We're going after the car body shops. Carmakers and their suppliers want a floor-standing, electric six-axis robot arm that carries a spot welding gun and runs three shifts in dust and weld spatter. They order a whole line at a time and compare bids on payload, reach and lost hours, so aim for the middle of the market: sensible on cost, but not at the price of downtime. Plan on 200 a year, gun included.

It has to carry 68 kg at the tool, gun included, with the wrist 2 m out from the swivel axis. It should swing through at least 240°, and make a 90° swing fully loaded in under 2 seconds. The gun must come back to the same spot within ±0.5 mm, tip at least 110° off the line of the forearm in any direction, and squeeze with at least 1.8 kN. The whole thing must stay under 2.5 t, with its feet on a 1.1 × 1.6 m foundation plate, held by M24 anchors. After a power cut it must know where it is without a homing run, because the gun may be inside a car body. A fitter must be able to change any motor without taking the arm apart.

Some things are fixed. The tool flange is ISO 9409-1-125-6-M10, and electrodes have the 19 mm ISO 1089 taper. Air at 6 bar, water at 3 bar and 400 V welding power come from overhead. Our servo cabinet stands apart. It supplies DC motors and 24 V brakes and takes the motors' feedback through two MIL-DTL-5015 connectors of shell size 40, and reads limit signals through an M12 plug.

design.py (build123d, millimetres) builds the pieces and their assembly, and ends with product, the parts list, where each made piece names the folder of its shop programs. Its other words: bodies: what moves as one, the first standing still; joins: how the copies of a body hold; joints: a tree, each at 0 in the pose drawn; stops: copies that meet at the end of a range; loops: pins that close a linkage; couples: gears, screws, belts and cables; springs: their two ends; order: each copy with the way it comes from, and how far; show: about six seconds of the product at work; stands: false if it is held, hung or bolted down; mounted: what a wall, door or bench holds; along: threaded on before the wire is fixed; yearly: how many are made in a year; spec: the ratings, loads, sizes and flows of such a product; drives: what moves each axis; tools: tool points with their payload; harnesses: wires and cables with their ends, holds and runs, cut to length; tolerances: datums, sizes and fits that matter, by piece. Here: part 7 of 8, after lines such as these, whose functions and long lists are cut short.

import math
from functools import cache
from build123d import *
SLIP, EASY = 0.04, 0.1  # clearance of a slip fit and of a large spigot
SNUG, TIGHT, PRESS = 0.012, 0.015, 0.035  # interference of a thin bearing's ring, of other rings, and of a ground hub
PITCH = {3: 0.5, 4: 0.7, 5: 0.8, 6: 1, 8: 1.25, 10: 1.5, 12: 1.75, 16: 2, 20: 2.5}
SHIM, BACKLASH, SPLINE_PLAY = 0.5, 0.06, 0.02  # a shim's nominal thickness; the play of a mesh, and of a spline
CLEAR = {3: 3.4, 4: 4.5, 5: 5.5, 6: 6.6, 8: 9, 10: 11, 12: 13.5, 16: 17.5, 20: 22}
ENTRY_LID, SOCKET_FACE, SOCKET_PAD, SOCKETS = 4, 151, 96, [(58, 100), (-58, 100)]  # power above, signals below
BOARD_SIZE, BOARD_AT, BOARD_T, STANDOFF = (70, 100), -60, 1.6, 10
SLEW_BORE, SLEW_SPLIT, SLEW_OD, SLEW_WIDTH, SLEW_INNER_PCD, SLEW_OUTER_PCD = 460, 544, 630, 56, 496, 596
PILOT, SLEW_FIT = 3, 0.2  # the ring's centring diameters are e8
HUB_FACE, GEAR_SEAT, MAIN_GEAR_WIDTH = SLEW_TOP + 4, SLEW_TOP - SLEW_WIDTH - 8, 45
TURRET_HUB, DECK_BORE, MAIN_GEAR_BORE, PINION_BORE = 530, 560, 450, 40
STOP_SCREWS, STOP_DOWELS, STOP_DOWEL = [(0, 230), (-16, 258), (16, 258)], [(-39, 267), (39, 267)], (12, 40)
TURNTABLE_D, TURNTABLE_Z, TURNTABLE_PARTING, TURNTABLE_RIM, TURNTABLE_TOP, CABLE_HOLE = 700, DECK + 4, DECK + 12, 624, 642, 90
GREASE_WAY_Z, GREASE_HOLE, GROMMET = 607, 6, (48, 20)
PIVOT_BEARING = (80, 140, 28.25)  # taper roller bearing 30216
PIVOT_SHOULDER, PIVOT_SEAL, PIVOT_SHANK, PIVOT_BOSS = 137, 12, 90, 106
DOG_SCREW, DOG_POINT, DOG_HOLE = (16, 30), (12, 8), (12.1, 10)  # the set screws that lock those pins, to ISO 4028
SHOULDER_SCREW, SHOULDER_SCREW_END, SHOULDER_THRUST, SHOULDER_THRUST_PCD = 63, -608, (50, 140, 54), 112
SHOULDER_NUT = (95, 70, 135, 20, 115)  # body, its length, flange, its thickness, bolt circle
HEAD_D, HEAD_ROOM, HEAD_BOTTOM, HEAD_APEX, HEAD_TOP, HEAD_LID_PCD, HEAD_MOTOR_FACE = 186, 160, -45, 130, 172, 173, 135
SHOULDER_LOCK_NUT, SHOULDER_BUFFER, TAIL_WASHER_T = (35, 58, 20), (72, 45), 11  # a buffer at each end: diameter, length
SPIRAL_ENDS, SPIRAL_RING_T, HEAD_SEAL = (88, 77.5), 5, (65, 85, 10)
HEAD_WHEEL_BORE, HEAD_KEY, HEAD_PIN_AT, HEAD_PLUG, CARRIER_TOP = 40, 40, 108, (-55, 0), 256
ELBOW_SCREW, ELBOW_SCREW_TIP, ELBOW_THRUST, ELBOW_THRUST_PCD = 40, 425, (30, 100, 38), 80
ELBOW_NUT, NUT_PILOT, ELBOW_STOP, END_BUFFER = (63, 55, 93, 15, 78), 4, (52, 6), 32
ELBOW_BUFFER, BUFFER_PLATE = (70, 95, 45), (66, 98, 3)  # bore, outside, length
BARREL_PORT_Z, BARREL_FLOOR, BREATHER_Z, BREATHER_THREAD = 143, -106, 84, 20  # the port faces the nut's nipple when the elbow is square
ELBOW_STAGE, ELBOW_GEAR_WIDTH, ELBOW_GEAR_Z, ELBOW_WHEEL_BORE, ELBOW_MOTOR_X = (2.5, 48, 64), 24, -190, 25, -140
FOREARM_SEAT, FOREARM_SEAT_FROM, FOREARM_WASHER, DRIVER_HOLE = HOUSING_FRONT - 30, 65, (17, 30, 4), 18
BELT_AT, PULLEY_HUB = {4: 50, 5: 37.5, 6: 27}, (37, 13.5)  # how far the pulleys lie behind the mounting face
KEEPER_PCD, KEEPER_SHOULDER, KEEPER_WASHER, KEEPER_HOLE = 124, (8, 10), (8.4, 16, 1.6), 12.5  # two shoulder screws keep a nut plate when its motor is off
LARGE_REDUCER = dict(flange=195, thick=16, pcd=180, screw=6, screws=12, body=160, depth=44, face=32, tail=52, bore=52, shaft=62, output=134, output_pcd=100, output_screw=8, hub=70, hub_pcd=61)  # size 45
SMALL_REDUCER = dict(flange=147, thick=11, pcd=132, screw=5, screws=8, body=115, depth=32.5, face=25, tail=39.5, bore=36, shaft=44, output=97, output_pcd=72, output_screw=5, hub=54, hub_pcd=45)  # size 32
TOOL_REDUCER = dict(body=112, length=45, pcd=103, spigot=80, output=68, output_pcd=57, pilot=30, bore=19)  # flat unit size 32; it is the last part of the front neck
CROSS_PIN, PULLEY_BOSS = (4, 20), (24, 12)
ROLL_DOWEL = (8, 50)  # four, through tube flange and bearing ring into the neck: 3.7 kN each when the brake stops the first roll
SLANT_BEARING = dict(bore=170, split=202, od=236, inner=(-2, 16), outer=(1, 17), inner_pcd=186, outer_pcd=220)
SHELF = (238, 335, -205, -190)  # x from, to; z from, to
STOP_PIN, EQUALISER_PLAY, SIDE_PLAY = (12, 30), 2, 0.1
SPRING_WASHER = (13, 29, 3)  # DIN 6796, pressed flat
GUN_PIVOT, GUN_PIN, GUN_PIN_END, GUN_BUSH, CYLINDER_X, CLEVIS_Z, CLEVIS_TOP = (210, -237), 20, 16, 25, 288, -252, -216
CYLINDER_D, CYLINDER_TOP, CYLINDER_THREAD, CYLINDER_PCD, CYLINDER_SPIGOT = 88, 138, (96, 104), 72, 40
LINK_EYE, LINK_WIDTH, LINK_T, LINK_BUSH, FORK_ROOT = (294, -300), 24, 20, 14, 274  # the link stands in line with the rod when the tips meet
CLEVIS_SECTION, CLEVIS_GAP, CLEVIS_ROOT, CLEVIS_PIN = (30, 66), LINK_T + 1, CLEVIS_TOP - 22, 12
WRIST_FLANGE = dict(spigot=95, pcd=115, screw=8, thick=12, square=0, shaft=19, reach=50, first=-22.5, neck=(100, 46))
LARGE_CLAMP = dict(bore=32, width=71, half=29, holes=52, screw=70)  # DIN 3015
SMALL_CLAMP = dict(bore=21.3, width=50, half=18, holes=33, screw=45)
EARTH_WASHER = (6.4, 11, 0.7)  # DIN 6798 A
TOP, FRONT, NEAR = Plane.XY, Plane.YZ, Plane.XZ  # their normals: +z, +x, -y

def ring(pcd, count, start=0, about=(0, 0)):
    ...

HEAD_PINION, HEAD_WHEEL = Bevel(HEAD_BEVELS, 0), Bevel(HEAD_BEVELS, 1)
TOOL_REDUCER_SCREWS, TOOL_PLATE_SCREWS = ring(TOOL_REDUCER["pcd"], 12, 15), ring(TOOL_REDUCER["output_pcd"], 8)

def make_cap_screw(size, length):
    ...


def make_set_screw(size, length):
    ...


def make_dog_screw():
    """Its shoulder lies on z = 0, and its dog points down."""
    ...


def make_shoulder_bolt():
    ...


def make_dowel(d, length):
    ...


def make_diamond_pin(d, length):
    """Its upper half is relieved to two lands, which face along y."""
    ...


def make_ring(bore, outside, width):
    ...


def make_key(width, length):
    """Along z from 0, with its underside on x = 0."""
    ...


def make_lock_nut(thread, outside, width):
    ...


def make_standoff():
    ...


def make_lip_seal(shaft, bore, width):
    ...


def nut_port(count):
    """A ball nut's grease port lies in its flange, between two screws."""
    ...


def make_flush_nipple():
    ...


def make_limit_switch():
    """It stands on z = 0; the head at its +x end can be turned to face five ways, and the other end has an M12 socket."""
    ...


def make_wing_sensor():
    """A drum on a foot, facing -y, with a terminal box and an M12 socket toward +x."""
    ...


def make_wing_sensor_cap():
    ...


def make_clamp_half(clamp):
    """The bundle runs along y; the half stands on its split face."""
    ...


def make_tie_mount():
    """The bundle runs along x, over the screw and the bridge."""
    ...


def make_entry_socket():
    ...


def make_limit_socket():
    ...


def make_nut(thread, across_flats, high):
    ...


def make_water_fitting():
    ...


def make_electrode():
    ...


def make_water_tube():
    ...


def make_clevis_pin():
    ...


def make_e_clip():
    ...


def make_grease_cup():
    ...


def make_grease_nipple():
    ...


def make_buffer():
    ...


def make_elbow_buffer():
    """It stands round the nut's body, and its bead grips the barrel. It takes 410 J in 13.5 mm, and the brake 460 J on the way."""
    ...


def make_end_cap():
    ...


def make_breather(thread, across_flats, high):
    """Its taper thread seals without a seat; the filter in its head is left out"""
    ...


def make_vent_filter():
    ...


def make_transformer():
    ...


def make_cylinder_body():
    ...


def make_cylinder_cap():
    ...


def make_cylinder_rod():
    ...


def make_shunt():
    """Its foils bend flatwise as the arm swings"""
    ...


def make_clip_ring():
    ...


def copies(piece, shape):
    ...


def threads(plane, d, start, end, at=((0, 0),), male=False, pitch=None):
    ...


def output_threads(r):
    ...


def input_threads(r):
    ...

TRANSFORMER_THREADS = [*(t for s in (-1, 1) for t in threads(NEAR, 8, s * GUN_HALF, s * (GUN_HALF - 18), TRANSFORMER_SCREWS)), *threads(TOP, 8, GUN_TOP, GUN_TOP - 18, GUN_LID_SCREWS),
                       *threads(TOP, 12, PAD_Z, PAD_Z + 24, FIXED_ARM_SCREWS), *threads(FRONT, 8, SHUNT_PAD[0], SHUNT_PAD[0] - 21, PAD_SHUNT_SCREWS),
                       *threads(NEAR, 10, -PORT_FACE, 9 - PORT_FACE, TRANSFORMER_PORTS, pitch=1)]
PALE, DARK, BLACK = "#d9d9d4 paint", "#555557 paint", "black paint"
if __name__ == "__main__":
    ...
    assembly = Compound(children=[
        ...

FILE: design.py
        *copies("Link bush", make_ring(CLEVIS_PIN + SLIP, LINK_BUSH + PRESS, LINK_T)),  # Link bush
        *copies("Wheel shim", make_ring(HEAD_WHEEL_BORE + 0.2, HEAD_SEAL[0] - 2, SHIM)),  # Wheel shim
        *copies("Shoulder buffer", make_ring(SHOULDER_SCREW - 0.5, *SHOULDER_BUFFER)),  # Shoulder buffer
        *copies("Elbow end buffer", make_ring(ELBOW_SCREW - 0.5, ELBOW_STOP[0], END_BUFFER)),  # Elbow end buffer
        *copies("Elbow buffer", make_elbow_buffer()),  # Elbow buffer
        *copies("Buffer plate", make_ring(*BUFFER_PLATE)),  # Buffer plate
        *copies("End cap", make_end_cap()),  # End cap
        *copies("Air breather", make_breather(BREATHER_THREAD, 24, 30)),  # Air breather
        *copies("Oil breather", make_breather(10, 14, 16)),  # Oil breather
        *copies("Oil plug", make_set_screw(10, 8)),  # Oil plug
        *copies("Blanking plug", make_dowel(CLEAR[8] + 1, 12)),  # Blanking plug
        *copies("Vent filter", make_vent_filter()),  # Vent filter
        *copies("Cable grommet", make_ring(GROMMET[0], CABLE_HOLE + 4, GROMMET[1])),  # Cable grommet
        *copies("Socket nut", make_nut(16, 19, 3)),  # Socket nut
        *copies("Water fitting", make_water_fitting()),  # Water fitting
        *copies("Clevis pin", make_clevis_pin()),  # Clevis pin
        *copies("E-clip", make_e_clip()),  # E-clip
        *copies("Pivot seal", make_lip_seal(PIVOT_SHANK - 0.5, PIVOT_BEARING[1], PIVOT_SEAL)),  # Pivot seal
        *copies("Head seal", make_lip_seal(HEAD_SEAL[0] - 0.5, *HEAD_SEAL[1:])),  # Head seal
        *copies("Turret seal", make_lip_seal(TURRET_HUB - 0.5, DECK_BORE, 18)),  # Turret seal
        *copies("Buffer", make_buffer()),  # Buffer
        *copies("Grease cup", make_grease_cup()),  # Grease cup
        *copies("Grease nipple", make_grease_nipple()),  # Grease nipple
        *copies("Flush nipple", make_flush_nipple()),  # Flush nipple
        *copies("Limit switch", make_limit_switch()),  # Limit switch
        *copies("Wing sensor", make_wing_sensor()),  # Wing sensor
        *copies("Wing sensor cap", make_wing_sensor_cap()),  # Wing sensor cap
        *copies("Power socket", make_entry_socket()),  # Power socket
        *copies("Signal socket", make_entry_socket()),  # Signal socket
        *copies("Limit socket", make_limit_socket()),  # Limit socket
        *copies("Standoff", make_standoff()),  # Standoff
        *copies("Large clamp half", make_clamp_half(LARGE_CLAMP)),  # Large clamp half
        *copies("Small clamp half", make_clamp_half(SMALL_CLAMP)),  # Small clamp half
        *copies("Tie mount", make_tie_mount()),  # Tie mount
        *copies("Transformer", make_transformer()),  # Transformer
        *copies("Electrode", make_electrode()),  # Electrode
        *copies("Water tube", make_water_tube()),  # Water tube
        *copies("Gun cylinder", make_cylinder_body()),  # Gun cylinder
        *copies("Gun cylinder cap", make_cylinder_cap()),  # Gun cylinder cap
        *copies("Gun piston rod", make_cylinder_rod()),  # Gun piston rod
        *copies("Shunt", make_shunt()),  # Shunt
        *copies("Lock nut M35", make_lock_nut(*SHOULDER_LOCK_NUT)),  # Lock nut M35
        *copies("Lock nut M20", make_lock_nut(20, 32, 6)),  # Lock nut M20
        *copies("Earth lock washer", make_ring(*EARTH_WASHER)),  # Earth lock washer
        *copies("Earth nut", make_nut(6, 10, 5.2)),  # Earth nut
        *copies("Pinion washer", make_ring(13, 50, 4)),  # Pinion washer
        *copies("Tail end washer", make_ring(17, 56, 4)),  # Tail end washer
        *copies("Forearm washer", make_ring(*FOREARM_WASHER)),  # Forearm washer
        *copies("Tool washer", make_ring(8.4, 28, 4)),  # Tool washer
        *copies("Spring washer", make_ring(*SPRING_WASHER)),  # Spring washer
        *copies("Keeper washer", make_ring(*KEEPER_WASHER)),  # Keeper washer
        *copies("Keeper screw", make_shoulder_bolt()),  # Keeper screw
        *copies("Circlip", make_clip_ring()),  # Circlip
        *copies("Set screw M6x8", make_set_screw(6, 8)),  # Set screw M6x8
        *copies("Dog screw M16x30", make_dog_screw()),  # Dog screw M16x30
        *copies("Grease plug", make_set_screw(10, 10)),  # Grease plug
        *copies("Dowel 4x20", make_dowel(*CROSS_PIN)),  # Dowel 4x20
        *copies("Dowel 5x14", make_dowel(5, 14)),  # Dowel 5x14
        *copies("Dowel 6x36", make_dowel(6, 36)),  # Dowel 6x36
        *copies("Dowel 8x12", make_dowel(8, 12)),  # Dowel 8x12
        *copies("Dowel 8x20", make_dowel(8, 20)),  # Dowel 8x20
        *copies("Dowel 8x24", make_dowel(8, 24)),  # Dowel 8x24
        *copies("Diamond pin 8x24", make_diamond_pin(8, 24)),  # Diamond pin 8x24
        *copies("Dowel 8x50", make_dowel(*ROLL_DOWEL)),  # Dowel 8x50
        *copies("Dowel 10x20", make_dowel(10, 20)),  # Dowel 10x20
        *copies("Dowel 10x40", make_dowel(10, 40)),  # Dowel 10x40
        *copies("Dowel 12x30", make_dowel(*STOP_PIN)),  # Dowel 12x30
        *copies("Dowel 12x40", make_dowel(*STOP_DOWEL)),  # Dowel 12x40
        *copies("Key 6x18", make_key(6, 18)),  # Key 6x18
        *copies("Key 8x22", make_key(8, 22)),  # Key 8x22
        *copies("Key 12x28", make_key(12, 28)),  # Key 12x28
        *copies("Key 12x45", make_key(12, 45)),  # Key 12x45
        *copies("Screw M3x6", make_cap_screw(3, 6)),  # Screw M3x6
        *copies("Screw M4x10", make_cap_screw(4, 10)),  # Screw M4x10
        *copies("Screw M4x12", make_cap_screw(4, 12)),  # Screw M4x12
        *copies("Screw M4x50", make_cap_screw(4, 50)),  # Screw M4x50
        *copies("Screw M5x12", make_cap_screw(5, 12)),  # Screw M5x12
        *copies("Screw M5x16", make_cap_screw(5, 16)),  # Screw M5x16
        *copies("Screw M5x20", make_cap_screw(5, 20)),  # Screw M5x20
        *copies("Screw M5x25", make_cap_screw(5, 25)),  # Screw M5x25
        *copies("Screw M5x30", make_cap_screw(5, 30)),  # Screw M5x30
        *copies("Screw M6x10", make_cap_screw(6, 10)),  # Screw M6x10
        *copies("Screw M6x16", make_cap_screw(6, 16)),  # Screw M6x16
        *copies("Screw M6x20", make_cap_screw(6, 20)),  # Screw M6x20
        *copies("Screw M6x25", make_cap_screw(6, 25)),  # Screw M6x25
        *copies("Screw M6x30", make_cap_screw(6, 30)),  # Screw M6x30
        *copies("Screw M6x45", make_cap_screw(6, 45)),  # Screw M6x45
        *copies("Screw M6x50", make_cap_screw(6, 50)),  # Screw M6x50
        *copies("Screw M6x65", make_cap_screw(6, 65)),  # Screw M6x65
        *copies("Screw M6x70", make_cap_screw(6, 70)),  # Screw M6x70
        *copies("Screw M8x16", make_cap_screw(8, 16)),  # Screw M8x16
        *copies("Screw M8x20", make_cap_screw(8, 20)),  # Screw M8x20
        *copies("Screw M8x25", make_cap_screw(8, 25)),  # Screw M8x25
        *copies("Screw M8x30", make_cap_screw(8, 30)),  # Screw M8x30
        *copies("Screw M8x35", make_cap_screw(8, 35)),  # Screw M8x35
        *copies("Screw M8x45", make_cap_screw(8, 45)),  # Screw M8x45
        *copies("Screw M8x70", make_cap_screw(8, 70)),  # Screw M8x70
        *copies("Screw M10x25", make_cap_screw(10, 25)),  # Screw M10x25
        *copies("Screw M10x30", make_cap_screw(10, 30)),  # Screw M10x30
        *copies("Screw M10x35", make_cap_screw(10, 35)),  # Screw M10x35
        *copies("Screw M10x45", make_cap_screw(10, 45)),  # Screw M10x45
        *copies("Screw M10x80", make_cap_screw(10, 80)),  # Screw M10x80
        *copies("Screw M12x25", make_cap_screw(12, 25)),  # Screw M12x25
        *copies("Screw M12x50", make_cap_screw(12, 50)),  # Screw M12x50
        *copies("Screw M12x80", make_cap_screw(12, 80)),  # Screw M12x80
        *copies("Screw M16x35", make_cap_screw(16, 35)),  # Screw M16x35
        *copies("Screw M16x50", make_cap_screw(16, 50)),  # Screw M16x50
        *copies("Screw M16x60", make_cap_screw(16, 60)),  # Screw M16x60
        *copies("Screw M16x65", make_cap_screw(16, 65)),  # Screw M16x65
        *copies("Screw M16x100", make_cap_screw(16, 100)),  # Screw M16x100
        *copies("Screw M20x60", make_cap_screw(20, 60)),  # Screw M20x60
        *copies("Screw M20x210", make_cap_screw(20, 210)),  # Screw M20x210
    ])

product = {
    "name": "Six-axis process robot with three-roll wrist and spot welding gun",
    "yearly": 200,
    "pieces": {
        "Base": {"folder": "base", "material": "cast iron", "finish": PALE},
        "Top plate": {"folder": "top_plate", "material": "mild steel S235", "finish": PALE},
        "Entry box": {"folder": "entry_box", "material": "aluminium A356", "finish": PALE},
        "Entry lid": {"folder": "entry_lid", "material": "aluminium 5052-H32", "finish": PALE},
        "Hatch cover": {"folder": "hatch_cover", "material": "mild steel S235", "finish": PALE},
        "Data plate": {"folder": "data_plate", "material": "aluminium 5052-H32", "finish": "#3c3c3e paint"},
        "Serial plate": {"folder": "serial_plate", "material": "aluminium 5052-H32", "finish": "aluminium"},
        "Limit board": {"folder": "limit_board", "material": "FR4", "finish": "green plastic"},
        "Main gear": {"folder": "main_gear", "material": "steel C45", "finish": "bright steel"},
        "Swivel case": {"folder": "swivel_case", "material": "cast iron", "finish": "grey paint"},
        "Swivel lid": {"folder": "swivel_lid", "material": "mild steel S235", "finish": "grey paint"},
        "Layshaft": {"folder": "layshaft", "material": "alloy steel 42CrMo4", "finish": "bright steel"},
        "Output shaft": {"folder": "output_shaft", "material": "alloy steel 42CrMo4", "finish": "bright steel"},
        "First pinion": {"folder": "first_pinion", "material": "alloy steel 42CrMo4", "finish": "bright steel"},
        "First wheel": {"folder": "first_wheel", "material": "alloy steel 42CrMo4", "finish": "bright steel"},
        "Second wheel": {"folder": "second_wheel", "material": "alloy steel 42CrMo4", "finish": "bright steel"},
        "Swivel pinion": {"folder": "swivel_pinion", "material": "alloy steel 42CrMo4", "finish": "bright steel"},
        "Pillar": {"folder": "pillar", "material": "steel C45", "finish": "blackened steel"},
        "Swivel dog": {"folder": "swivel_dog", "material": "structural steel S355", "finish": "blackened steel"},
        "Stop block": {"folder": "stop_block", "material": "structural steel S355", "finish": "blackened steel"},

        "Turret": {"folder": "turret", "material": "ductile iron", "finish": PALE},
        "Lower arm": {"folder": "lower_arm", "material": "ductile iron", "finish": PALE},
        "Pivot pin": {"folder": "pivot_pin", "material": "alloy steel 42CrMo4", "finish": PALE},
        "Pivot shim": {"folder": "pivot_shim", "material": "stainless steel 304", "finish": "bright steel"},
        "Trunnion pin": {"folder": "trunnion_pin", "material": "case-hardening steel 16MnCr5", "finish": PALE},
        "Lug pin": {"folder": "lug_pin", "material": "case-hardening steel 16MnCr5", "finish": PALE},
        "Shoulder head": {"folder": "shoulder_head", "material": "ductile iron", "finish": "grey paint"},
        "Head lid": {"folder": "head_lid", "material": "aluminium 6061-T6", "finish": "grey paint"},
        "Motor shim": {"folder": "motor_shim", "material": "stainless steel 304", "finish": "bright steel"},
        "Head pinion": {"folder": "head_pinion", "material": "alloy steel 42CrMo4", "finish": "bright steel"},
        "Head wheel": {"folder": "head_wheel", "material": "alloy steel 42CrMo4", "finish": "bright steel"},
        "Nut carrier": {"folder": "nut_carrier", "material": "ductile iron", "finish": DARK},
        "Lower spiral ring": {"folder": "lower_spiral_ring", "material": "mild steel S235", "finish": "blackened steel"},
        "Upper spiral ring": {"folder": "upper_spiral_ring", "material": "mild steel S235", "finish": "blackened steel"},
        "Tail washer": {"folder": "tail_washer", "material": "alloy steel 42CrMo4", "finish": "blackened steel"},
        "Tail cap": {"folder": "tail_cap", "material": "aluminium 6061-T6", "finish": "aluminium"},
        "Elbow barrel": {"folder": "elbow_barrel", "material": "ductile iron", "finish": PALE},
        "Gear plate": {"folder": "gear_plate", "material": "aluminium 6061-T6", "finish": PALE},
        "Gear cover": {"folder": "gear_cover", "material": "aluminium A356", "finish": PALE},
        "Elbow pinion": {"folder": "elbow_pinion", "material": "alloy steel 42CrMo4", "finish": "bright steel"},
        "Elbow wheel": {"folder": "elbow_wheel", "material": "alloy steel 42CrMo4", "finish": "bright steel"},
        "Push tube": {"folder": "push_tube", "material": "structural steel S355", "finish": "blackened steel"},
        "Yoke": {"folder": "yoke", "material": "ductile iron", "finish": PALE},
        "Switch rail": {"folder": "switch_rail", "material": "mild steel S235", "finish": PALE},
        "Switch dog": {"folder": "switch_dog", "material": "mild steel S235", "finish": PALE},
        "Elbow housing": {"folder": "elbow_housing", "material": "aluminium A356", "finish": PALE},
        "Roll case": {"folder": "roll_case", "material": "aluminium A356", "finish": PALE},
        "Wrist gearcase": {"folder": "wrist_gearcase", "material": "aluminium A356", "finish": PALE},
        "Rear plate": {"folder": "rear_plate", "material": "aluminium 6061-T6", "finish": PALE},
        "Rear cover": {"folder": "rear_cover", "material": "aluminium A356", "finish": PALE},
        "Forearm": {"folder": "forearm", "material": "aluminium A356", "finish": DARK},
        "Large input pulley": {"folder": "large_input_pulley", "material": "aluminium 6061-T6", "finish": "aluminium"},
        "Small input pulley": {"folder": "small_input_pulley", "material": "aluminium 6061-T6", "finish": "aluminium"},
        "Shaft pulley": {"folder": "shaft_pulley", "material": "steel C45", "finish": "bright steel"},
        "Motor nut plate": {"folder": "motor_nut_plate", "material": "mild steel S235", "finish": "blackened steel"},
        "Outer hub": {"folder": "outer_hub", "material": "steel C45", "finish": "bright steel"},
        "Middle hub": {"folder": "middle_hub", "material": "steel C45", "finish": "bright steel"},
        "Outer spline": {"folder": "outer_spline", "material": "structural steel S355", "finish": "bright steel"},
        "Middle spline": {"folder": "middle_spline", "material": "structural steel S355", "finish": "bright steel"},
        "Outer tube": {"folder": "outer_tube", "material": "structural steel S355", "finish": "bright steel"},
        "Middle tube": {"folder": "middle_tube", "material": "structural steel S355", "finish": "bright steel"},
        "Inner shaft": {"folder": "inner_shaft", "material": "steel C45", "finish": "bright steel"},
        "Tube flange": {"folder": "tube_flange", "material": "structural steel S355", "finish": "bright steel"},
        "Rear shell": {"folder": "rear_shell", "material": "aluminium A356", "finish": "grey paint"},
        "Front shell": {"folder": "front_shell", "material": "aluminium A356", "finish": "#a8a8a6 paint"},
        "Rear pole cover": {"folder": "rear_pole_cover", "material": "aluminium 6061-T6", "finish": "grey paint"},
        "Front pole cover": {"folder": "front_pole_cover", "material": "aluminium 6061-T6", "finish": PALE},
        "Pole cap": {"folder": "pole_cap", "material": "aluminium 5052-H32", "finish": PALE},
        "Slant pinion": {"folder": "slant_pinion", "material": "alloy steel 42CrMo4", "finish": "bright steel"},
        "Crown gear": {"folder": "crown_gear", "material": "alloy steel 42CrMo4", "finish": "bright steel"},
        "Crown shim": {"folder": "crown_shim", "material": "stainless steel 304", "finish": "bright steel"},
        "Inner pinion": {"folder": "inner_pinion", "material": "alloy steel 42CrMo4", "finish": "bright steel"},
        "Tool pinion": {"folder": "tool_pinion", "material": "alloy steel 42CrMo4", "finish": "bright steel"},
        "Bearing spacer": {"folder": "bearing_spacer", "material": "steel C45", "finish": "bright steel"},
        "Bevel idler": {"folder": "bevel_idler", "material": "alloy steel 42CrMo4", "finish": "bright steel"},
        "Slanted shaft": {"folder": "slanted_shaft", "material": "alloy steel 42CrMo4", "finish": "bright steel"},
        "Tool plate": {"folder": "tool_plate", "material": "alloy steel 42CrMo4", "finish": "zinc steel"},
        "Centring ring": {"folder": "centring_ring", "material": "steel C45", "finish": "bright steel"},
        "Gun adapter": {"folder": "gun_adapter", "material": "aluminium 6061-T6", "finish": BLACK},
        "Equaliser spring": {"folder": "equaliser_spring", "material": "spring steel", "finish": "bright steel"},
        "Gun side": {"folder": "gun_side", "material": "aluminium 6061-T6", "finish": BLACK},
        "Far gun side": {"folder": "far_gun_side", "material": "aluminium 6061-T6", "finish": BLACK},
        "Gun lid": {"folder": "gun_lid", "material": "aluminium 6061-T6", "finish": "aluminium"},
        "Cylinder shelf": {"folder": "cylinder_shelf", "material": "aluminium 6061-T6", "finish": BLACK},
        "Fixed arm": {"folder": "fixed_arm", "material": "copper", "finish": BLACK},  # CuCr1Zr
        "Moving arm": {"folder": "moving_arm", "material": "copper", "finish": BLACK},  # CuCr1Zr
        "Shunt plate": {"folder": "shunt_plate", "material": "stainless steel 304", "finish": "bright steel"},
        "Gun pin": {"folder": "gun_pin", "material": "alloy steel 42CrMo4", "finish": "bright steel"},
        "Gun bush": {"folder": "gun_bush", "material": "phenolic laminate", "finish": "#3a2a1c plastic"},
        "Clevis": {"folder": "clevis", "material": "phenolic laminate", "finish": "#3a2a1c plastic"},
        "Cable bracket": {"folder": "cable_bracket", "material": "mild steel S235", "finish": "zinc steel"},
        "Elbow bracket": {"folder": "elbow_bracket", "material": "mild steel S235", "finish": PALE},
        "Cradle cheek": {"folder": "cradle_cheek", "material": "aluminium 6061-T6", "finish": BLACK},
        "Equaliser pin": {"folder": "equaliser_pin", "material": "alloy steel 42CrMo4", "finish": "zinc steel"},
        "Equaliser shim": {"folder": "equaliser_shim", "material": "stainless steel 304", "finish": "bright steel"},
        "Gun link": {"folder": "gun_link", "material": "structural steel S355", "finish": "blackened steel"},
        "Tip journal": {"folder": "tip_journal", "material": "alloy steel 42CrMo4", "finish": "blackened steel"},
        "Guide ring": {"folder": "guide_ring", "material": "phosphor bronze", "finish": "bronze"},
        "Hand cover": {"folder": "hand_cover", "material": "aluminium 5052-H32", "finish": PALE},
        "Entry gasket": {"folder": "entry_gasket", "material": "rubber NBR", "finish": "black rubber"},
        "Bearing boss": {"folder": "bearing_boss", "material": "structural steel S355", "finish": "grey paint"},
        "Output spacer": {"folder": "output_spacer", "material": "steel C45", "finish": "bright steel"},
        "Swivel motor frame": {"bought": "DC servo motor 400 V 3 kW 2000 rpm, 16 N m at standstill, with 24 V 20 N m brake, tachometer, fine and coarse resolvers (absolute over 512 turns) and thermostat", "material": "steel", "finish": "black paint", "grams": 13700},
        "Swivel motor rotor": {"bought": "DC servo motor 400 V 3 kW 2000 rpm, 16 N m at standstill, with 24 V 20 N m brake, tachometer, fine and coarse resolvers (absolute over 512 turns) and thermostat", "material": "steel", "finish": "bright steel", "grams": 6000},
        "Swivel motor cap": {"bought": "DC servo motor 400 V 3 kW 2000 rpm, 16 N m at standstill, with 24 V 20 N m brake, tachometer, fine and coarse resolvers (absolute over 512 turns) and thermostat", "material": "aluminium", "finish": "aluminium", "grams": 300},
        "Shoulder motor frame": {"bought": "DC servo motor 400 V 7 kW 3000 rpm, 25 N m at standstill, with 24 V 36 N m brake, tachometer, fine and coarse resolvers (absolute over 512 turns) and thermostat", "material": "steel", "finish": "black paint", "grams": 21920},
        "Shoulder motor rotor": {"bought": "DC servo motor 400 V 7 kW 3000 rpm, 25 N m at standstill, with 24 V 36 N m brake, tachometer, fine and coarse resolvers (absolute over 512 turns) and thermostat", "material": "steel", "finish": "bright steel", "grams": 9600},
        "Shoulder motor cap": {"bought": "DC servo motor 400 V 7 kW 3000 rpm, 25 N m at standstill, with 24 V 36 N m brake, tachometer, fine and coarse resolvers (absolute over 512 turns) and thermostat", "material": "aluminium", "finish": "aluminium", "grams": 480},
        "Elbow motor frame": {"bought": "DC servo motor 400 V 4 kW 2000 rpm, 22 N m at standstill, with 24 V 36 N m brake, tachometer, fine and coarse resolvers (absolute over 512 turns) and thermostat", "material": "steel", "finish": "black paint", "grams": 20550},
        "Elbow motor rotor": {"bought": "DC servo motor 400 V 4 kW 2000 rpm, 22 N m at standstill, with 24 V 36 N m brake, tachometer, fine and coarse resolvers (absolute over 512 turns) and thermostat", "material": "steel", "finish": "bright steel", "grams": 9000},
        "Elbow motor cap": {"bought": "DC servo motor 400 V 4 kW 2000 rpm, 22 N m at standstill, with 24 V 36 N m brake, tachometer, fine and coarse resolvers (absolute over 512 turns) and thermostat", "material": "aluminium", "finish": "black paint", "grams": 450},
        "Short wrist motor frame": {"bought": "DC servo motor 180 V 1.1 kW 4.3 N m 2500 rpm, with 24 V 6 N m brake, tachometer, fine and coarse resolvers (absolute over 512 turns) and thermostat", "material": "steel", "finish": "black paint", "grams": 6165},
        "Short wrist motor rotor": {"bought": "DC servo motor 180 V 1.1 kW 4.3 N m 2500 rpm, with 24 V 6 N m brake, tachometer, fine and coarse resolvers (absolute over 512 turns) and thermostat", "material": "steel", "finish": "bright steel", "grams": 2700},
        "Short wrist motor cap": {"bought": "DC servo motor 180 V 1.1 kW 4.3 N m 2500 rpm, with 24 V 6 N m brake, tachometer, fine and coarse resolvers (absolute over 512 turns) and thermostat", "material": "aluminium", "finish": "black paint", "grams": 135},
        "Long wrist motor frame": {"bought": "DC servo motor 180 V 1.1 kW 3.5 N m 3000 rpm, with 24 V 6 N m brake, tachometer, fine and coarse resolvers (absolute over 512 turns) and thermostat", "material": "steel", "finish": "black paint", "grams": 8220},
        "Long wrist motor rotor": {"bought": "DC servo motor 180 V 1.1 kW 3.5 N m 3000 rpm, with 24 V 6 N m brake, tachometer, fine and coarse resolvers (absolute over 512 turns) and thermostat", "material": "steel", "finish": "bright steel", "grams": 3600},
        "Long wrist motor cap": {"bought": "DC servo motor 180 V 1.1 kW 3.5 N m 3000 rpm, with 24 V 6 N m brake, tachometer, fine and coarse resolvers (absolute over 512 turns) and thermostat", "material": "aluminium", "finish": "black paint", "grams": 180},
        "Large reducer housing": {"bought": "strain wave reducer, hollow high-torque unit size 45, 100 to 1, 459 N m", "material": "alloy steel", "finish": "grey steel", "grams": 6800},
        "Large reducer output": {"bought": "strain wave reducer, hollow high-torque unit size 45, 100 to 1, 459 N m", "material": "bearing steel", "finish": "bright steel", "grams": 2000, "threads": output_threads(LARGE_REDUCER)},
        "Large reducer input": {"bought": "strain wave reducer, hollow high-torque unit size 45, 100 to 1, 459 N m", "material": "alloy steel", "finish": "bright steel", "grams": 860, "threads": input_threads(LARGE_REDUCER)},
        "Small reducer housing": {"bought": "strain wave reducer, hollow high-torque unit size 32, 80 to 1, 153 N m", "material": "alloy steel", "finish": "grey steel", "grams": 3060},
        "Small reducer output": {"bought": "strain wave reducer, hollow high-torque unit size 32, 80 to 1, 153 N m", "material": "bearing steel", "finish": "bright steel", "grams": 900, "threads": output_threads(SMALL_REDUCER)},
        "Small reducer input": {"bought": "strain wave reducer, hollow high-torque unit size 32, 80 to 1, 153 N m", "material": "alloy steel", "finish": "bright steel", "grams": 400, "threads": input_threads(SMALL_REDUCER)},
        "Tool reducer housing": {"bought": "strain wave reducer, flat unit size 32, 80 to 1, 83 N m, with a crossed roller bearing for 290 N m", "material": "alloy steel", "finish": "grey steel", "grams": 1800},
        "Tool reducer output": {"bought": "strain wave reducer, flat unit size 32, 80 to 1, 83 N m, with a crossed roller bearing for 290 N m", "material": "bearing steel", "finish": "bright steel", "grams": 400, "threads": threads(TOP, 8, TOOL_REDUCER["length"], TOOL_REDUCER["length"] - 13, TOOL_PLATE_SCREWS)},
        "Tool reducer input": {"bought": "strain wave reducer, flat unit size 32, 80 to 1, 83 N m, with a crossed roller bearing for 290 N m", "material": "alloy steel", "finish": "bright steel", "grams": 200},
        "Motor pulley": {"bought": "flanged timing pulley 32-8M-12, bored 19 with keyway and M6", "material": "aluminium", "finish": "aluminium", "grams": 220, "threads": threads(NEAR, 6, WRIST_FLANGE["shaft"] / 2, PULLEY_HUB[0] / 2, [(0, -PULLEY_HUB[1] / 2)])},
        "First roll belt": {"bought": "toothed belt 760-8M-12", "material": "rubber CR", "finish": "black rubber", "grams": 47},
        "Slanted roll belt": {"bought": "toothed belt 856-8M-12", "material": "rubber CR", "finish": "black rubber", "grams": 53},
        "Tool roll belt": {"bought": "toothed belt 784-8M-12", "material": "rubber CR", "finish": "black rubber", "grams": 49},
        "Shoulder ball screw": {"bought": "ball screw and nut 63 x 10, preloaded, 95 kN", "material": "bearing steel", "finish": "bright steel", "grams": 15000, "threads": threads(TOP, 35, HEAD_APEX + HEAD_WHEEL.front - 2, HEAD_APEX + HEAD_WHEEL.front + 22, male=True, pitch=1.5) + threads(TOP, 16, SHOULDER_SCREW_END, SHOULDER_SCREW_END + 32)},
        "Shoulder ball nut": {"bought": "ball screw and nut 63 x 10, preloaded, 95 kN", "material": "bearing steel", "finish": "grey steel", "grams": 3800, "threads": threads(nut_port(8), 6, SHOULDER_NUT[2] / 2, SHOULDER_NUT[2] / 2 - 8, [(0, SHOULDER_NUT[3] / 2)])},
        "Elbow ball screw": {"bought": "ball screw and nut 40 x 10, preloaded, 50 kN", "material": "bearing steel", "finish": "bright steel", "grams": 5600, "threads": threads(TOP, 20, ELBOW_GEAR_Z + 1, ELBOW_GEAR_Z - 7, male=True, pitch=1) + threads(TOP, 16, ELBOW_SCREW_TIP - PILOT - 1, ELBOW_SCREW_TIP - 33)},
        "Elbow ball nut": {"bought": "ball screw and nut 40 x 10, preloaded, 50 kN", "material": "bearing steel", "finish": "grey steel", "grams": 1330},
        "Spiral cover": {"bought": "telescopic spiral spring cover 75 x 450 x 35", "material": "spring steel", "finish": "blackened steel", "grams": 900},
        "Tail cover": {"bought": "telescopic spiral spring cover 75 x 440 x 35, light section", "material": "spring steel", "finish": "blackened steel", "grams": 500},
        "Bellows": {"bought": "oval bellows 142 x 226, 100 to 600 long, with cuffs and band clamps", "material": "rubber CR", "finish": "black rubber", "grams": 700},
        "Slewing ring outer": {"bought": "crossed roller slewing bearing 460 x 630 x 56", "material": "bearing steel 100Cr6", "finish": "ground steel", "grams": 32000},
        "Slewing ring inner": {"bought": "crossed roller slewing bearing 460 x 630 x 56", "material": "bearing steel 100Cr6", "finish": "ground steel", "grams": 32500, "threads": threads(TOP, 16, GEAR_SEAT, HUB_FACE, ring(SLEW_INNER_PCD, 24))},
        "Pivot bearing cup": {"bought": "taper roller bearing 30216, 80 x 140 x 28.25", "material": "bearing steel 100Cr6", "finish": "ground steel", "grams": 528},
        "Pivot bearing cone": {"bought": "taper roller bearing 30216, 80 x 140 x 28.25", "material": "bearing steel 100Cr6 ring and rollers, pressed steel cage", "finish": "ground steel", "grams": 1072},
        "Shoulder thrust bearing outer": {"bought": "double-row angular contact screw bearing 50 x 140 x 54, flange-mounted, sealed", "material": "bearing steel 100Cr6", "finish": "ground steel", "grams": 4000},
        "Shoulder thrust bearing inner": {"bought": "double-row angular contact screw bearing 50 x 140 x 54, flange-mounted, sealed", "material": "bearing steel 100Cr6", "finish": "ground steel", "grams": 750},
        "Elbow thrust bearing outer": {"bought": "double-row angular contact screw bearing 30 x 100 x 38, flange-mounted, sealed", "material": "bearing steel 100Cr6", "finish": "ground steel", "grams": 1350},
        "Elbow thrust bearing inner": {"bought": "double-row angular contact screw bearing 30 x 100 x 38, flange-mounted, sealed", "material": "bearing steel 100Cr6", "finish": "ground steel", "grams": 330},
        "Roll bearing outer": {"bought": "sealed bolted crossed roller bearing 80 x 165 x 22, with four dowel holes 8 H7 in its inner ring", "material": "bearing steel 100Cr6", "finish": "ground steel", "grams": 1500},
        "Roll bearing inner": {"bought": "sealed bolted crossed roller bearing 80 x 165 x 22, with four dowel holes 8 H7 in its inner ring", "material": "bearing steel 100Cr6", "finish": "ground steel", "grams": 1100},
        "Slant bearing outer": {"bought": "sealed bolted crossed roller bearing 170 x 236 x 19", "material": "bearing steel 100Cr6", "finish": "ground steel", "grams": 1400, "threads": threads(TOP, 5, *SLANT_BEARING["outer"], ring(SLANT_BEARING["outer_pcd"], 8))},
        "Slant bearing inner": {"bought": "sealed bolted crossed roller bearing 170 x 236 x 19", "material": "bearing steel 100Cr6", "finish": "ground steel", "grams": 1250},
        "Bearing 6207 outer ring": {"bought": "sealed ball bearing 6207-2RS, 35 x 72 x 17", "material": "bearing steel 100Cr6", "finish": "ground steel", "grams": 174},
        "Bearing 6207 inner ring": {"bought": "sealed ball bearing 6207-2RS, 35 x 72 x 17", "material": "bearing steel 100Cr6", "finish": "ground steel", "grams": 116},
        "Bearing BS2-2209 outer ring": {"bought": "sealed spherical roller bearing BS2-2209-2RS, 45 x 85 x 28, 104 kN", "material": "bearing steel 100Cr6", "finish": "ground steel", "grams": 370},
        "Bearing BS2-2209 inner ring": {"bought": "sealed spherical roller bearing BS2-2209-2RS, 45 x 85 x 28, 104 kN", "material": "bearing steel 100Cr6", "finish": "ground steel", "grams": 290},
        "Bearing 3911 outer ring": {"bought": "sealed double-row angular contact ball bearing 3911-2RS, 55 x 80 x 19", "material": "bearing steel 100Cr6", "finish": "ground steel", "grams": 162},
        "Bearing 3911 inner ring": {"bought": "sealed double-row angular contact ball bearing 3911-2RS, 55 x 80 x 19", "material": "bearing steel 100Cr6", "finish": "ground steel", "grams": 108},
        "Bearing 3904 outer ring": {"bought": "sealed double-row angular contact ball bearing 3904-2RS, 20 x 37 x 13", "material": "bearing steel 100Cr6", "finish": "ground steel", "grams": 31},
        "Bearing 3904 inner ring": {"bought": "sealed double-row angular contact ball bearing 3904-2RS, 20 x 37 x 13", "material": "bearing steel 100Cr6", "finish": "ground steel", "grams": 21},
        "Bearing 61801 outer ring": {"bought": "sealed ball bearing 61801-2RS, 12 x 21 x 5", "material": "bearing steel 100Cr6", "finish": "ground steel", "grams": 4},
        "Bearing 61801 inner ring": {"bought": "sealed ball bearing 61801-2RS, 12 x 21 x 5", "material": "bearing steel 100Cr6", "finish": "ground steel", "grams": 3},
        "Bearing 61804 outer ring": {"bought": "sealed ball bearing 61804-2RS, 20 x 32 x 7", "material": "bearing steel 100Cr6", "finish": "ground steel", "grams": 11},
        "Bearing 61804 inner ring": {"bought": "sealed ball bearing 61804-2RS, 20 x 32 x 7", "material": "bearing steel 100Cr6", "finish": "ground steel", "grams": 7},
        "Bearing 61806 outer ring": {"bought": "sealed ball bearing 61806-2RS, 30 x 42 x 7", "material": "bearing steel 100Cr6", "finish": "ground steel", "grams": 16},
        "Bearing 61806 inner ring": {"bought": "sealed ball bearing 61806-2RS, 30 x 42 x 7", "material": "bearing steel 100Cr6", "finish": "ground steel", "grams": 10},
        "Bearing 61810 outer ring": {"bought": "sealed ball bearing 61810-2RS, 50 x 65 x 7", "material": "bearing steel 100Cr6", "finish": "ground steel", "grams": 31},
        "Bearing 61810 inner ring": {"bought": "sealed ball bearing 61810-2RS, 50 x 65 x 7", "material": "bearing steel 100Cr6", "finish": "ground steel", "grams": 21},
        "Bearing 61811 outer ring": {"bought": "sealed ball bearing 61811-2RS, 55 x 72 x 9", "material": "bearing steel 100Cr6", "finish": "ground steel", "grams": 50},
        "Bearing 61811 inner ring": {"bought": "sealed ball bearing 61811-2RS, 55 x 72 x 9", "material": "bearing steel 100Cr6", "finish": "ground steel", "grams": 33},
        "Bearing 61907 outer ring": {"bought": "sealed ball bearing 61907-2RS, 35 x 55 x 10", "material": "bearing steel 100Cr6", "finish": "ground steel", "grams": 48},
        "Bearing 61907 inner ring": {"bought": "sealed ball bearing 61907-2RS, 35 x 55 x 10", "material": "bearing steel 100Cr6", "finish": "ground steel", "grams": 32},
        "Needle bearing": {"bought": "needle roller bearing NK 40/30, 40 x 50 x 30", "material": "bearing steel 100Cr6", "finish": "ground steel", "grams": 125},
        "Needle seal": {"bought": "lip sealing ring G 40 x 50 x 4 for needle bearings", "material": "rubber NBR", "finish": "black rubber", "grams": 5},
        "Trunnion washer": {"bought": "bronze thrust washer 40 x 60 x 1", "material": "bronze", "finish": "bronze", "grams": 13},
        "Steady sleeve": {"bought": "rubber bearing sleeve 21 x 30 x 9", "material": "rubber NBR", "finish": "black rubber", "grams": 4},
        "Pinion shim": {"bought": "laminated shim ring 55 x 62", "material": "steel", "finish": "bright steel", "grams": 2.5},
        "Equaliser bush": {"bought": "flanged PTFE-lined bush 20 x 23 x 11.5", "material": "bronze", "finish": "bronze", "grams": 12},
        "Link bush": {"bought": "PTFE-lined wrapped bush ISO 3547 12 x 14 x 20", "material": "bronze", "finish": "bronze", "grams": 6},
        "Wheel shim": {"bought": "laminated shim ring 40 x 63", "material": "steel", "finish": "bright steel", "grams": 7},
        "Shoulder buffer": {"bought": "polyurethane buffer sleeve 63 x 72 x 45", "material": "rubber", "finish": "black rubber", "grams": 55},
        "Elbow end buffer": {"bought": "polyurethane buffer sleeve 40 x 52 x 32", "material": "rubber", "finish": "black rubber", "grams": 33},
        "Elbow buffer": {"bought": "polyurethane ring buffer 70 x 95 x 45, 95 Shore A, with a bonded steel face", "material": "rubber", "finish": "black rubber", "grams": 180},
        "Buffer plate": {"bought": "polyurethane ring buffer 70 x 95 x 45, 95 Shore A, with a bonded steel face", "material": "steel", "finish": "zinc steel", "grams": 97},
        "End cap": {"bought": "rubber-covered steel sealing cap for a 55 bore, 55 x 7", "material": "rubber NBR", "finish": "black rubber", "grams": 25},
        "Air breather": {"bought": "breather filter M20 x 1.5 taper, stainless mesh, 400 L/min", "material": "brass", "finish": "nickel", "grams": 60, "threads": threads(TOP, BREATHER_THREAD, 0, -9, male=True, pitch=1.5)},
        "Oil breather": {"bought": "gearbox breather and filler plug M10 x 1 taper, with splash baffle", "material": "brass", "finish": "brass", "grams": 14, "threads": threads(TOP, 10, 0, -9, male=True, pitch=1)},
        "Oil plug": {"bought": "taper pipe plug DIN 906 M10 x 1", "material": "steel", "finish": "zinc steel", "grams": 4, "threads": threads(TOP, 10, 0, -8, male=True, pitch=1)},
        "Blanking plug": {"bought": "ribbed blanking plug for a 9 mm hole", "material": "rubber NBR", "finish": "grey rubber", "grams": 1},
        "Vent filter": {"bought": "filter felt pad 73 x 13 x 10", "material": "felt", "finish": "black rubber", "grams": 3},
        "Cable grommet": {"bought": "split cable grommet 48 x 90 x 20", "material": "rubber NBR", "finish": "black rubber", "grams": 120},
        "Socket nut": {"bought": "panel lock nut M16 x 1.5", "material": "brass", "finish": "nickel", "grams": 3, "threads": threads(TOP, 16, 0, 3, pitch=1.5)},
        "Water fitting": {"bought": "push-in fitting M10 x 1 for 8 mm tube, straight, with sealing ring, 10 bar", "material": "brass", "finish": "nickel", "grams": 18, "threads": threads(TOP, 10, 0, -7, male=True, pitch=1)},
        "Clevis pin": {"bought": "hardened and ground headed clevis pin 12 x 70 with groove", "material": "steel", "finish": "blackened steel", "grams": 68},
        "E-clip": {"bought": "DIN6799 9"},
        "Pivot seal": {"bought": "rotary shaft seal 90 x 140 x 12", "material": "rubber NBR", "finish": "black rubber", "grams": 95},
        "Head seal": {"bought": "rotary shaft seal 65 x 85 x 10", "material": "rubber NBR", "finish": "black rubber", "grams": 30},
        "Turret seal": {"bought": "rotary shaft seal 530 x 560 x 18", "material": "rubber NBR", "finish": "black rubber", "grams": 520},
        "Buffer": {"bought": "polyurethane block buffer 80 x 40 x 100, 95 Shore A, with a steel bush for M10", "material": "rubber", "finish": "black rubber", "grams": 370},
        "Grease cup": {"bought": "automatic grease cup 120 ml, M10", "material": "PA6", "finish": "black plastic", "grams": 260, "threads": threads(TOP, 10, 0, -14, male=True)},
        "Grease nipple": {"bought": "grease nipple DIN 71412 A M6", "material": "steel", "finish": "zinc steel", "grams": 3, "threads": threads(TOP, 6, 0, -5.5, male=True)},
        "Flush nipple": {"bought": "drive-in funnel grease nipple DIN 3405, 6 mm", "material": "steel", "finish": "zinc steel", "grams": 1.5},
        "Limit switch": {"bought": "inductive proximity sensor 40 x 40 x 118, 24 V, PNP normally closed, flush, range 15 mm and settable, five-way head, M12 socket", "material": "PBT-GF30", "finish": "black plastic", "grams": 220},
        "Wing sensor": {"bought": "inductive proximity sensor, round 80 mm head on a foot, 24 V, PNP normally closed, flush, range 30 mm and settable, M12 socket", "material": "aluminium", "finish": DARK, "grams": 720},
        "Wing sensor cap": {"bought": "inductive proximity sensor, round 80 mm head on a foot, 24 V, PNP normally closed, flush, range 30 mm and settable, M12 socket", "material": "PBT-GF30", "finish": "light grey plastic", "grams": 90},
        "Power socket": {"bought": "box-mount receptacle MIL-DTL-5015 MS3102 40-9, 47 contacts (1 of size 8, 22 of size 12 for 23 A), 700 V DC", "material": "aluminium", "finish": "black paint", "grams": 240},
        "Signal socket": {"bought": "box-mount receptacle MIL-DTL-5015 MS3102 40-56, 85 contacts of size 16", "material": "aluminium", "finish": "black paint", "grams": 220},
        "Limit socket": {"bought": "M12 panel socket, 8 pins, with leads", "material": "brass", "finish": "nickel", "grams": 22, "threads": threads(TOP, 16, 0, -10, male=True, pitch=1.5)},
        "Standoff": {"bought": "hexagon standoff M3 x 10, male and female", "material": "brass", "finish": "brass", "grams": 2, "threads": threads(TOP, 3, 0, -ENTRY_LID, male=True) + threads(TOP, 3, STANDOFF, STANDOFF - 7)},
        "Large clamp half": {"bought": "clamp half DIN 3015 for 32 mm", "material": "PP", "finish": "black plastic", "grams": 35},
        "Small clamp half": {"bought": "clamp half DIN 3015 for 21.3 mm", "material": "PP", "finish": "black plastic", "grams": 16},
        "Tie mount": {"bought": "screw-on cable tie mount M4", "material": "PA6", "finish": "black plastic", "grams": 2},
        "Transformer": {"bought": "water-cooled gun welding transformer 400 V 25 kVA, with thermostat and supply lead", "material": "steel", "finish": "black paint", "grams": 24000, "threads": TRANSFORMER_THREADS},
        "Electrode": {"bought": "bent water-cooled spot welding electrode 13 mm, CuCo2Be (ISO 5182 A3/1), taper 19 to ISO 1089, 6 mm domed face, with water tube", "material": "beryllium copper", "finish": "copper", "grams": 83},
        "Water tube": {"bought": "bent water-cooled spot welding electrode 13 mm, CuCo2Be (ISO 5182 A3/1), taper 19 to ISO 1089, 6 mm domed face, with water tube", "material": "copper", "finish": "copper", "grams": 9},
        "Gun cylinder": {"bought": "tandem air cylinder 80 x 20, M12 rod", "material": "aluminium", "finish": "black paint", "grams": 900, "threads": threads(TOP, 8, 0, 18, ring(CYLINDER_PCD, 4, 45)) + threads(TOP, CYLINDER_D, *CYLINDER_THREAD, male=True, pitch=1.5)},
        "Gun cylinder cap": {"bought": "tandem air cylinder 80 x 20, M12 rod", "material": "aluminium", "finish": "aluminium", "grams": 600, "threads": threads(TOP, CYLINDER_D, *CYLINDER_THREAD, pitch=1.5)},
        "Gun piston rod": {"bought": "tandem air cylinder 80 x 20, M12 rod", "material": "steel", "finish": "chrome", "grams": 900, "threads": threads(TOP, 12, CLEVIS_TOP - SHELF[3], CLEVIS_ROOT - SHELF[3], male=True)},
        "Shunt": {"bought": "laminated leaf shunt 600 mm2, 60 copper foils of 0.2 mm, with press-welded ends", "material": "copper", "finish": "copper", "grams": 1170},
        "Lock nut M35": {"bought": "precision lock nut M35 x 1.5, 58 x 20, with locking pins", "material": "steel", "finish": "bright steel", "grams": 250, "threads": threads(TOP, 35, 0, SHOULDER_LOCK_NUT[2], pitch=1.5)},
        "Lock nut M20": {"bought": "self-locking slotted nut DIN 981 M20 x 1", "material": "steel", "finish": "bright steel", "grams": 20, "threads": threads(TOP, 20, 0, 6, pitch=1)},
        "Earth lock washer": {"bought": "serrated lock washer DIN 6798 A 6.4", "material": "steel", "finish": "zinc steel", "grams": 0.4},
        "Earth nut": {"bought": "ISO4032 M6", "finish": "zinc steel"},
        "Pinion washer": {"bought": "shaft end washer 13 x 50 x 4", "material": "steel", "finish": "zinc steel", "grams": 57},
        "Tail end washer": {"bought": "hardened shaft end washer 17 x 56 x 4", "material": "steel", "finish": "zinc steel", "grams": 70},
        "Forearm washer": {"bought": "hardened washer EN 14399-6 M16, 17 x 30 x 4", "material": "steel", "finish": "zinc steel", "grams": 15},
        "Tool washer": {"bought": "hardened shaft end washer 8.4 x 28 x 4", "material": "steel", "finish": "zinc steel", "grams": 18},
        "Spring washer": {"bought": "conical spring washer DIN 6796 for M12, 13 x 29 x 3", "material": "spring steel", "finish": "blackened steel", "grams": 12},
        "Keeper washer": {"bought": "ISO7089 M8", "finish": "zinc steel"},
        "Keeper screw": {"bought": "shoulder screw ISO 7379 8 x 10, M6", "material": "steel", "finish": "blackened steel", "grams": 11, "threads": threads(TOP, 6, 0, -11, male=True)},
        "Circlip": {"bought": "shaft circlip DIN 471 20 x 1.2, groove 19 x 1.3", "material": "spring steel", "finish": "blackened spring steel", "grams": 1.308},
        "Set screw M6x8": {"bought": "ISO4026 M6x8"},
        "Dog screw M16x30": {"bought": "set screw with dog point M16 x 30, 45H, to ISO 4028", "material": "steel", "finish": "zinc steel", "grams": 38,
                             "threads": [{"male": True, "d": DOG_SCREW[0], "pitch": PITCH[DOG_SCREW[0]], "from": [0, 0, DOG_SCREW[1] - DOG_POINT[1]], "to": [0, 0, 0]}]},
        "Grease plug": {"bought": "ISO4026 M10x10"},
        "Dowel 4x20": {"bought": "ISO2338 4x20"},
        "Dowel 5x14": {"bought": "ISO2338 5x14"},
        "Dowel 6x36": {"bought": "ISO2338 6x36"},
        "Dowel 8x12": {"bought": "ISO2338 8x12"},
        "Dowel 8x20": {"bought": "ISO2338 8x20"},
        "Dowel 8x24": {"bought": "ISO2338 8x24"},
        "Diamond pin 8x24": {"bought": "diamond dowel pin 8 x 24, hardened and ground, shank p6, head e8", "material": "bearing steel 100Cr6", "finish": "steel", "grams": 8},
        "Dowel 8x50": {"bought": "hardened pull-out dowel pin ISO 8735 8 x 50", "material": "bearing steel 100Cr6", "finish": "ground steel", "grams": 19},
        "Dowel 10x20": {"bought": "ISO2338 10x20"},
        "Dowel 10x40": {"bought": "ISO2338 10x40"},
        "Dowel 12x30": {"bought": "hardened dowel pin ISO 8734 12 x 30", "material": "bearing steel 100Cr6", "finish": "ground steel", "grams": 26},
        "Dowel 12x40": {"bought": "hardened dowel pin ISO 8734 12 x 40", "material": "bearing steel 100Cr6", "finish": "ground steel", "grams": 35},
        "Key 6x18": {"bought": "parallel key DIN 6885 B 6 x 6 x 18, quenched and tempered", "material": "alloy steel 42CrMo4", "finish": "bright steel", "grams": 5},
        "Key 8x22": {"bought": "parallel key DIN 6885 B 8 x 7 x 22, quenched and tempered", "material": "alloy steel 42CrMo4", "finish": "bright steel", "grams": 10},
        "Key 12x28": {"bought": "parallel key DIN 6885 B 12 x 8 x 28, quenched and tempered", "material": "alloy steel 42CrMo4", "finish": "bright steel", "grams": 21},
        "Key 12x45": {"bought": "parallel key DIN 6885 B 12 x 8 x 45, quenched and tempered", "material": "alloy steel 42CrMo4", "finish": "bright steel", "grams": 34},
        "Screw M3x6": {"bought": "ISO4762 M3x6", "finish": "zinc steel"},
        "Screw M4x10": {"bought": "ISO4762 M4x10", "finish": "zinc steel"},
        "Screw M4x12": {"bought": "ISO4762 M4x12", "finish": "zinc steel"},
        "Screw M4x50": {"bought": "ISO4762 M4x50", "finish": "zinc steel"},
        "Screw M5x12": {"bought": "ISO4762 M5x12", "finish": "zinc steel"},
        "Screw M5x16": {"bought": "ISO4762 M5x16", "finish": "zinc steel"},
        "Screw M5x20": {"bought": "ISO4762 M5x20", "finish": "zinc steel"},
        "Screw M5x25": {"bought": "ISO4762 M5x25", "finish": "zinc steel"},
        "Screw M5x30": {"bought": "ISO4762 M5x30", "finish": "zinc steel"},
        "Screw M6x10": {"bought": "ISO4762 M6x10", "finish": "zinc steel"},
        "Screw M6x16": {"bought": "ISO4762 M6x16", "finish": "zinc steel"},
        "Screw M6x20": {"bought": "ISO4762 M6x20", "finish": "zinc steel"},
        "Screw M6x25": {"bought": "ISO4762 M6x25", "finish": "zinc steel"},
        "Screw M6x30": {"bought": "ISO4762 M6x30", "finish": "zinc steel"},
        "Screw M6x45": {"bought": "ISO4762 M6x45", "finish": "zinc steel"},
        "Screw M6x50": {"bought": "ISO4762 M6x50", "finish": "zinc steel"},
        "Screw M6x65": {"bought": "ISO4762 M6x65", "finish": "zinc steel"},
        "Screw M6x70": {"bought": "ISO4762 M6x70", "finish": "zinc steel"},
        "Screw M8x16": {"bought": "ISO4762 M8x16", "finish": "zinc steel"},
        "Screw M8x20": {"bought": "ISO4762 M8x20", "finish": "zinc steel"},
        "Screw M8x25": {"bought": "ISO4762 M8x25", "finish": "zinc steel"},
        "Screw M8x30": {"bought": "ISO4762 M8x30", "finish": "zinc steel"},
        "Screw M8x35": {"bought": "ISO4762 M8x35", "finish": "zinc steel"},
        "Screw M8x45": {"bought": "ISO4762 M8x45", "finish": "zinc steel"},
        "Screw M8x70": {"bought": "ISO4762 M8x70", "finish": "zinc steel"},
        "Screw M10x25": {"bought": "ISO4762 M10x25", "finish": "zinc steel"},
        "Screw M10x30": {"bought": "ISO4762 M10x30", "finish": "zinc steel"},
        "Screw M10x35": {"bought": "ISO4762 M10x35", "finish": "zinc steel"},
        "Screw M10x45": {"bought": "ISO4762 M10x45", "finish": "zinc steel"},
        "Screw M10x80": {"bought": "ISO4762 M10x80", "finish": "zinc steel"},
        "Screw M12x25": {"bought": "ISO4762 M12x25", "finish": "zinc steel"},
        "Screw M12x50": {"bought": "ISO4762 M12x50", "finish": "zinc steel"},
        "Screw M12x80": {"bought": "ISO4762 M12x80", "finish": "zinc steel"},
        "Screw M16x35": {"bought": "ISO4762 M16x35", "finish": "zinc steel"},
        "Screw M16x50": {"bought": "ISO4762 M16x50", "finish": "zinc steel"},
        "Screw M16x60": {"bought": "ISO4762 M16x60", "finish": "zinc steel"},
        "Screw M16x65": {"bought": "ISO4762 M16x65", "finish": "zinc steel"},
        "Screw M16x100": {"bought": "ISO4762 M16x100", "finish": "zinc steel"},
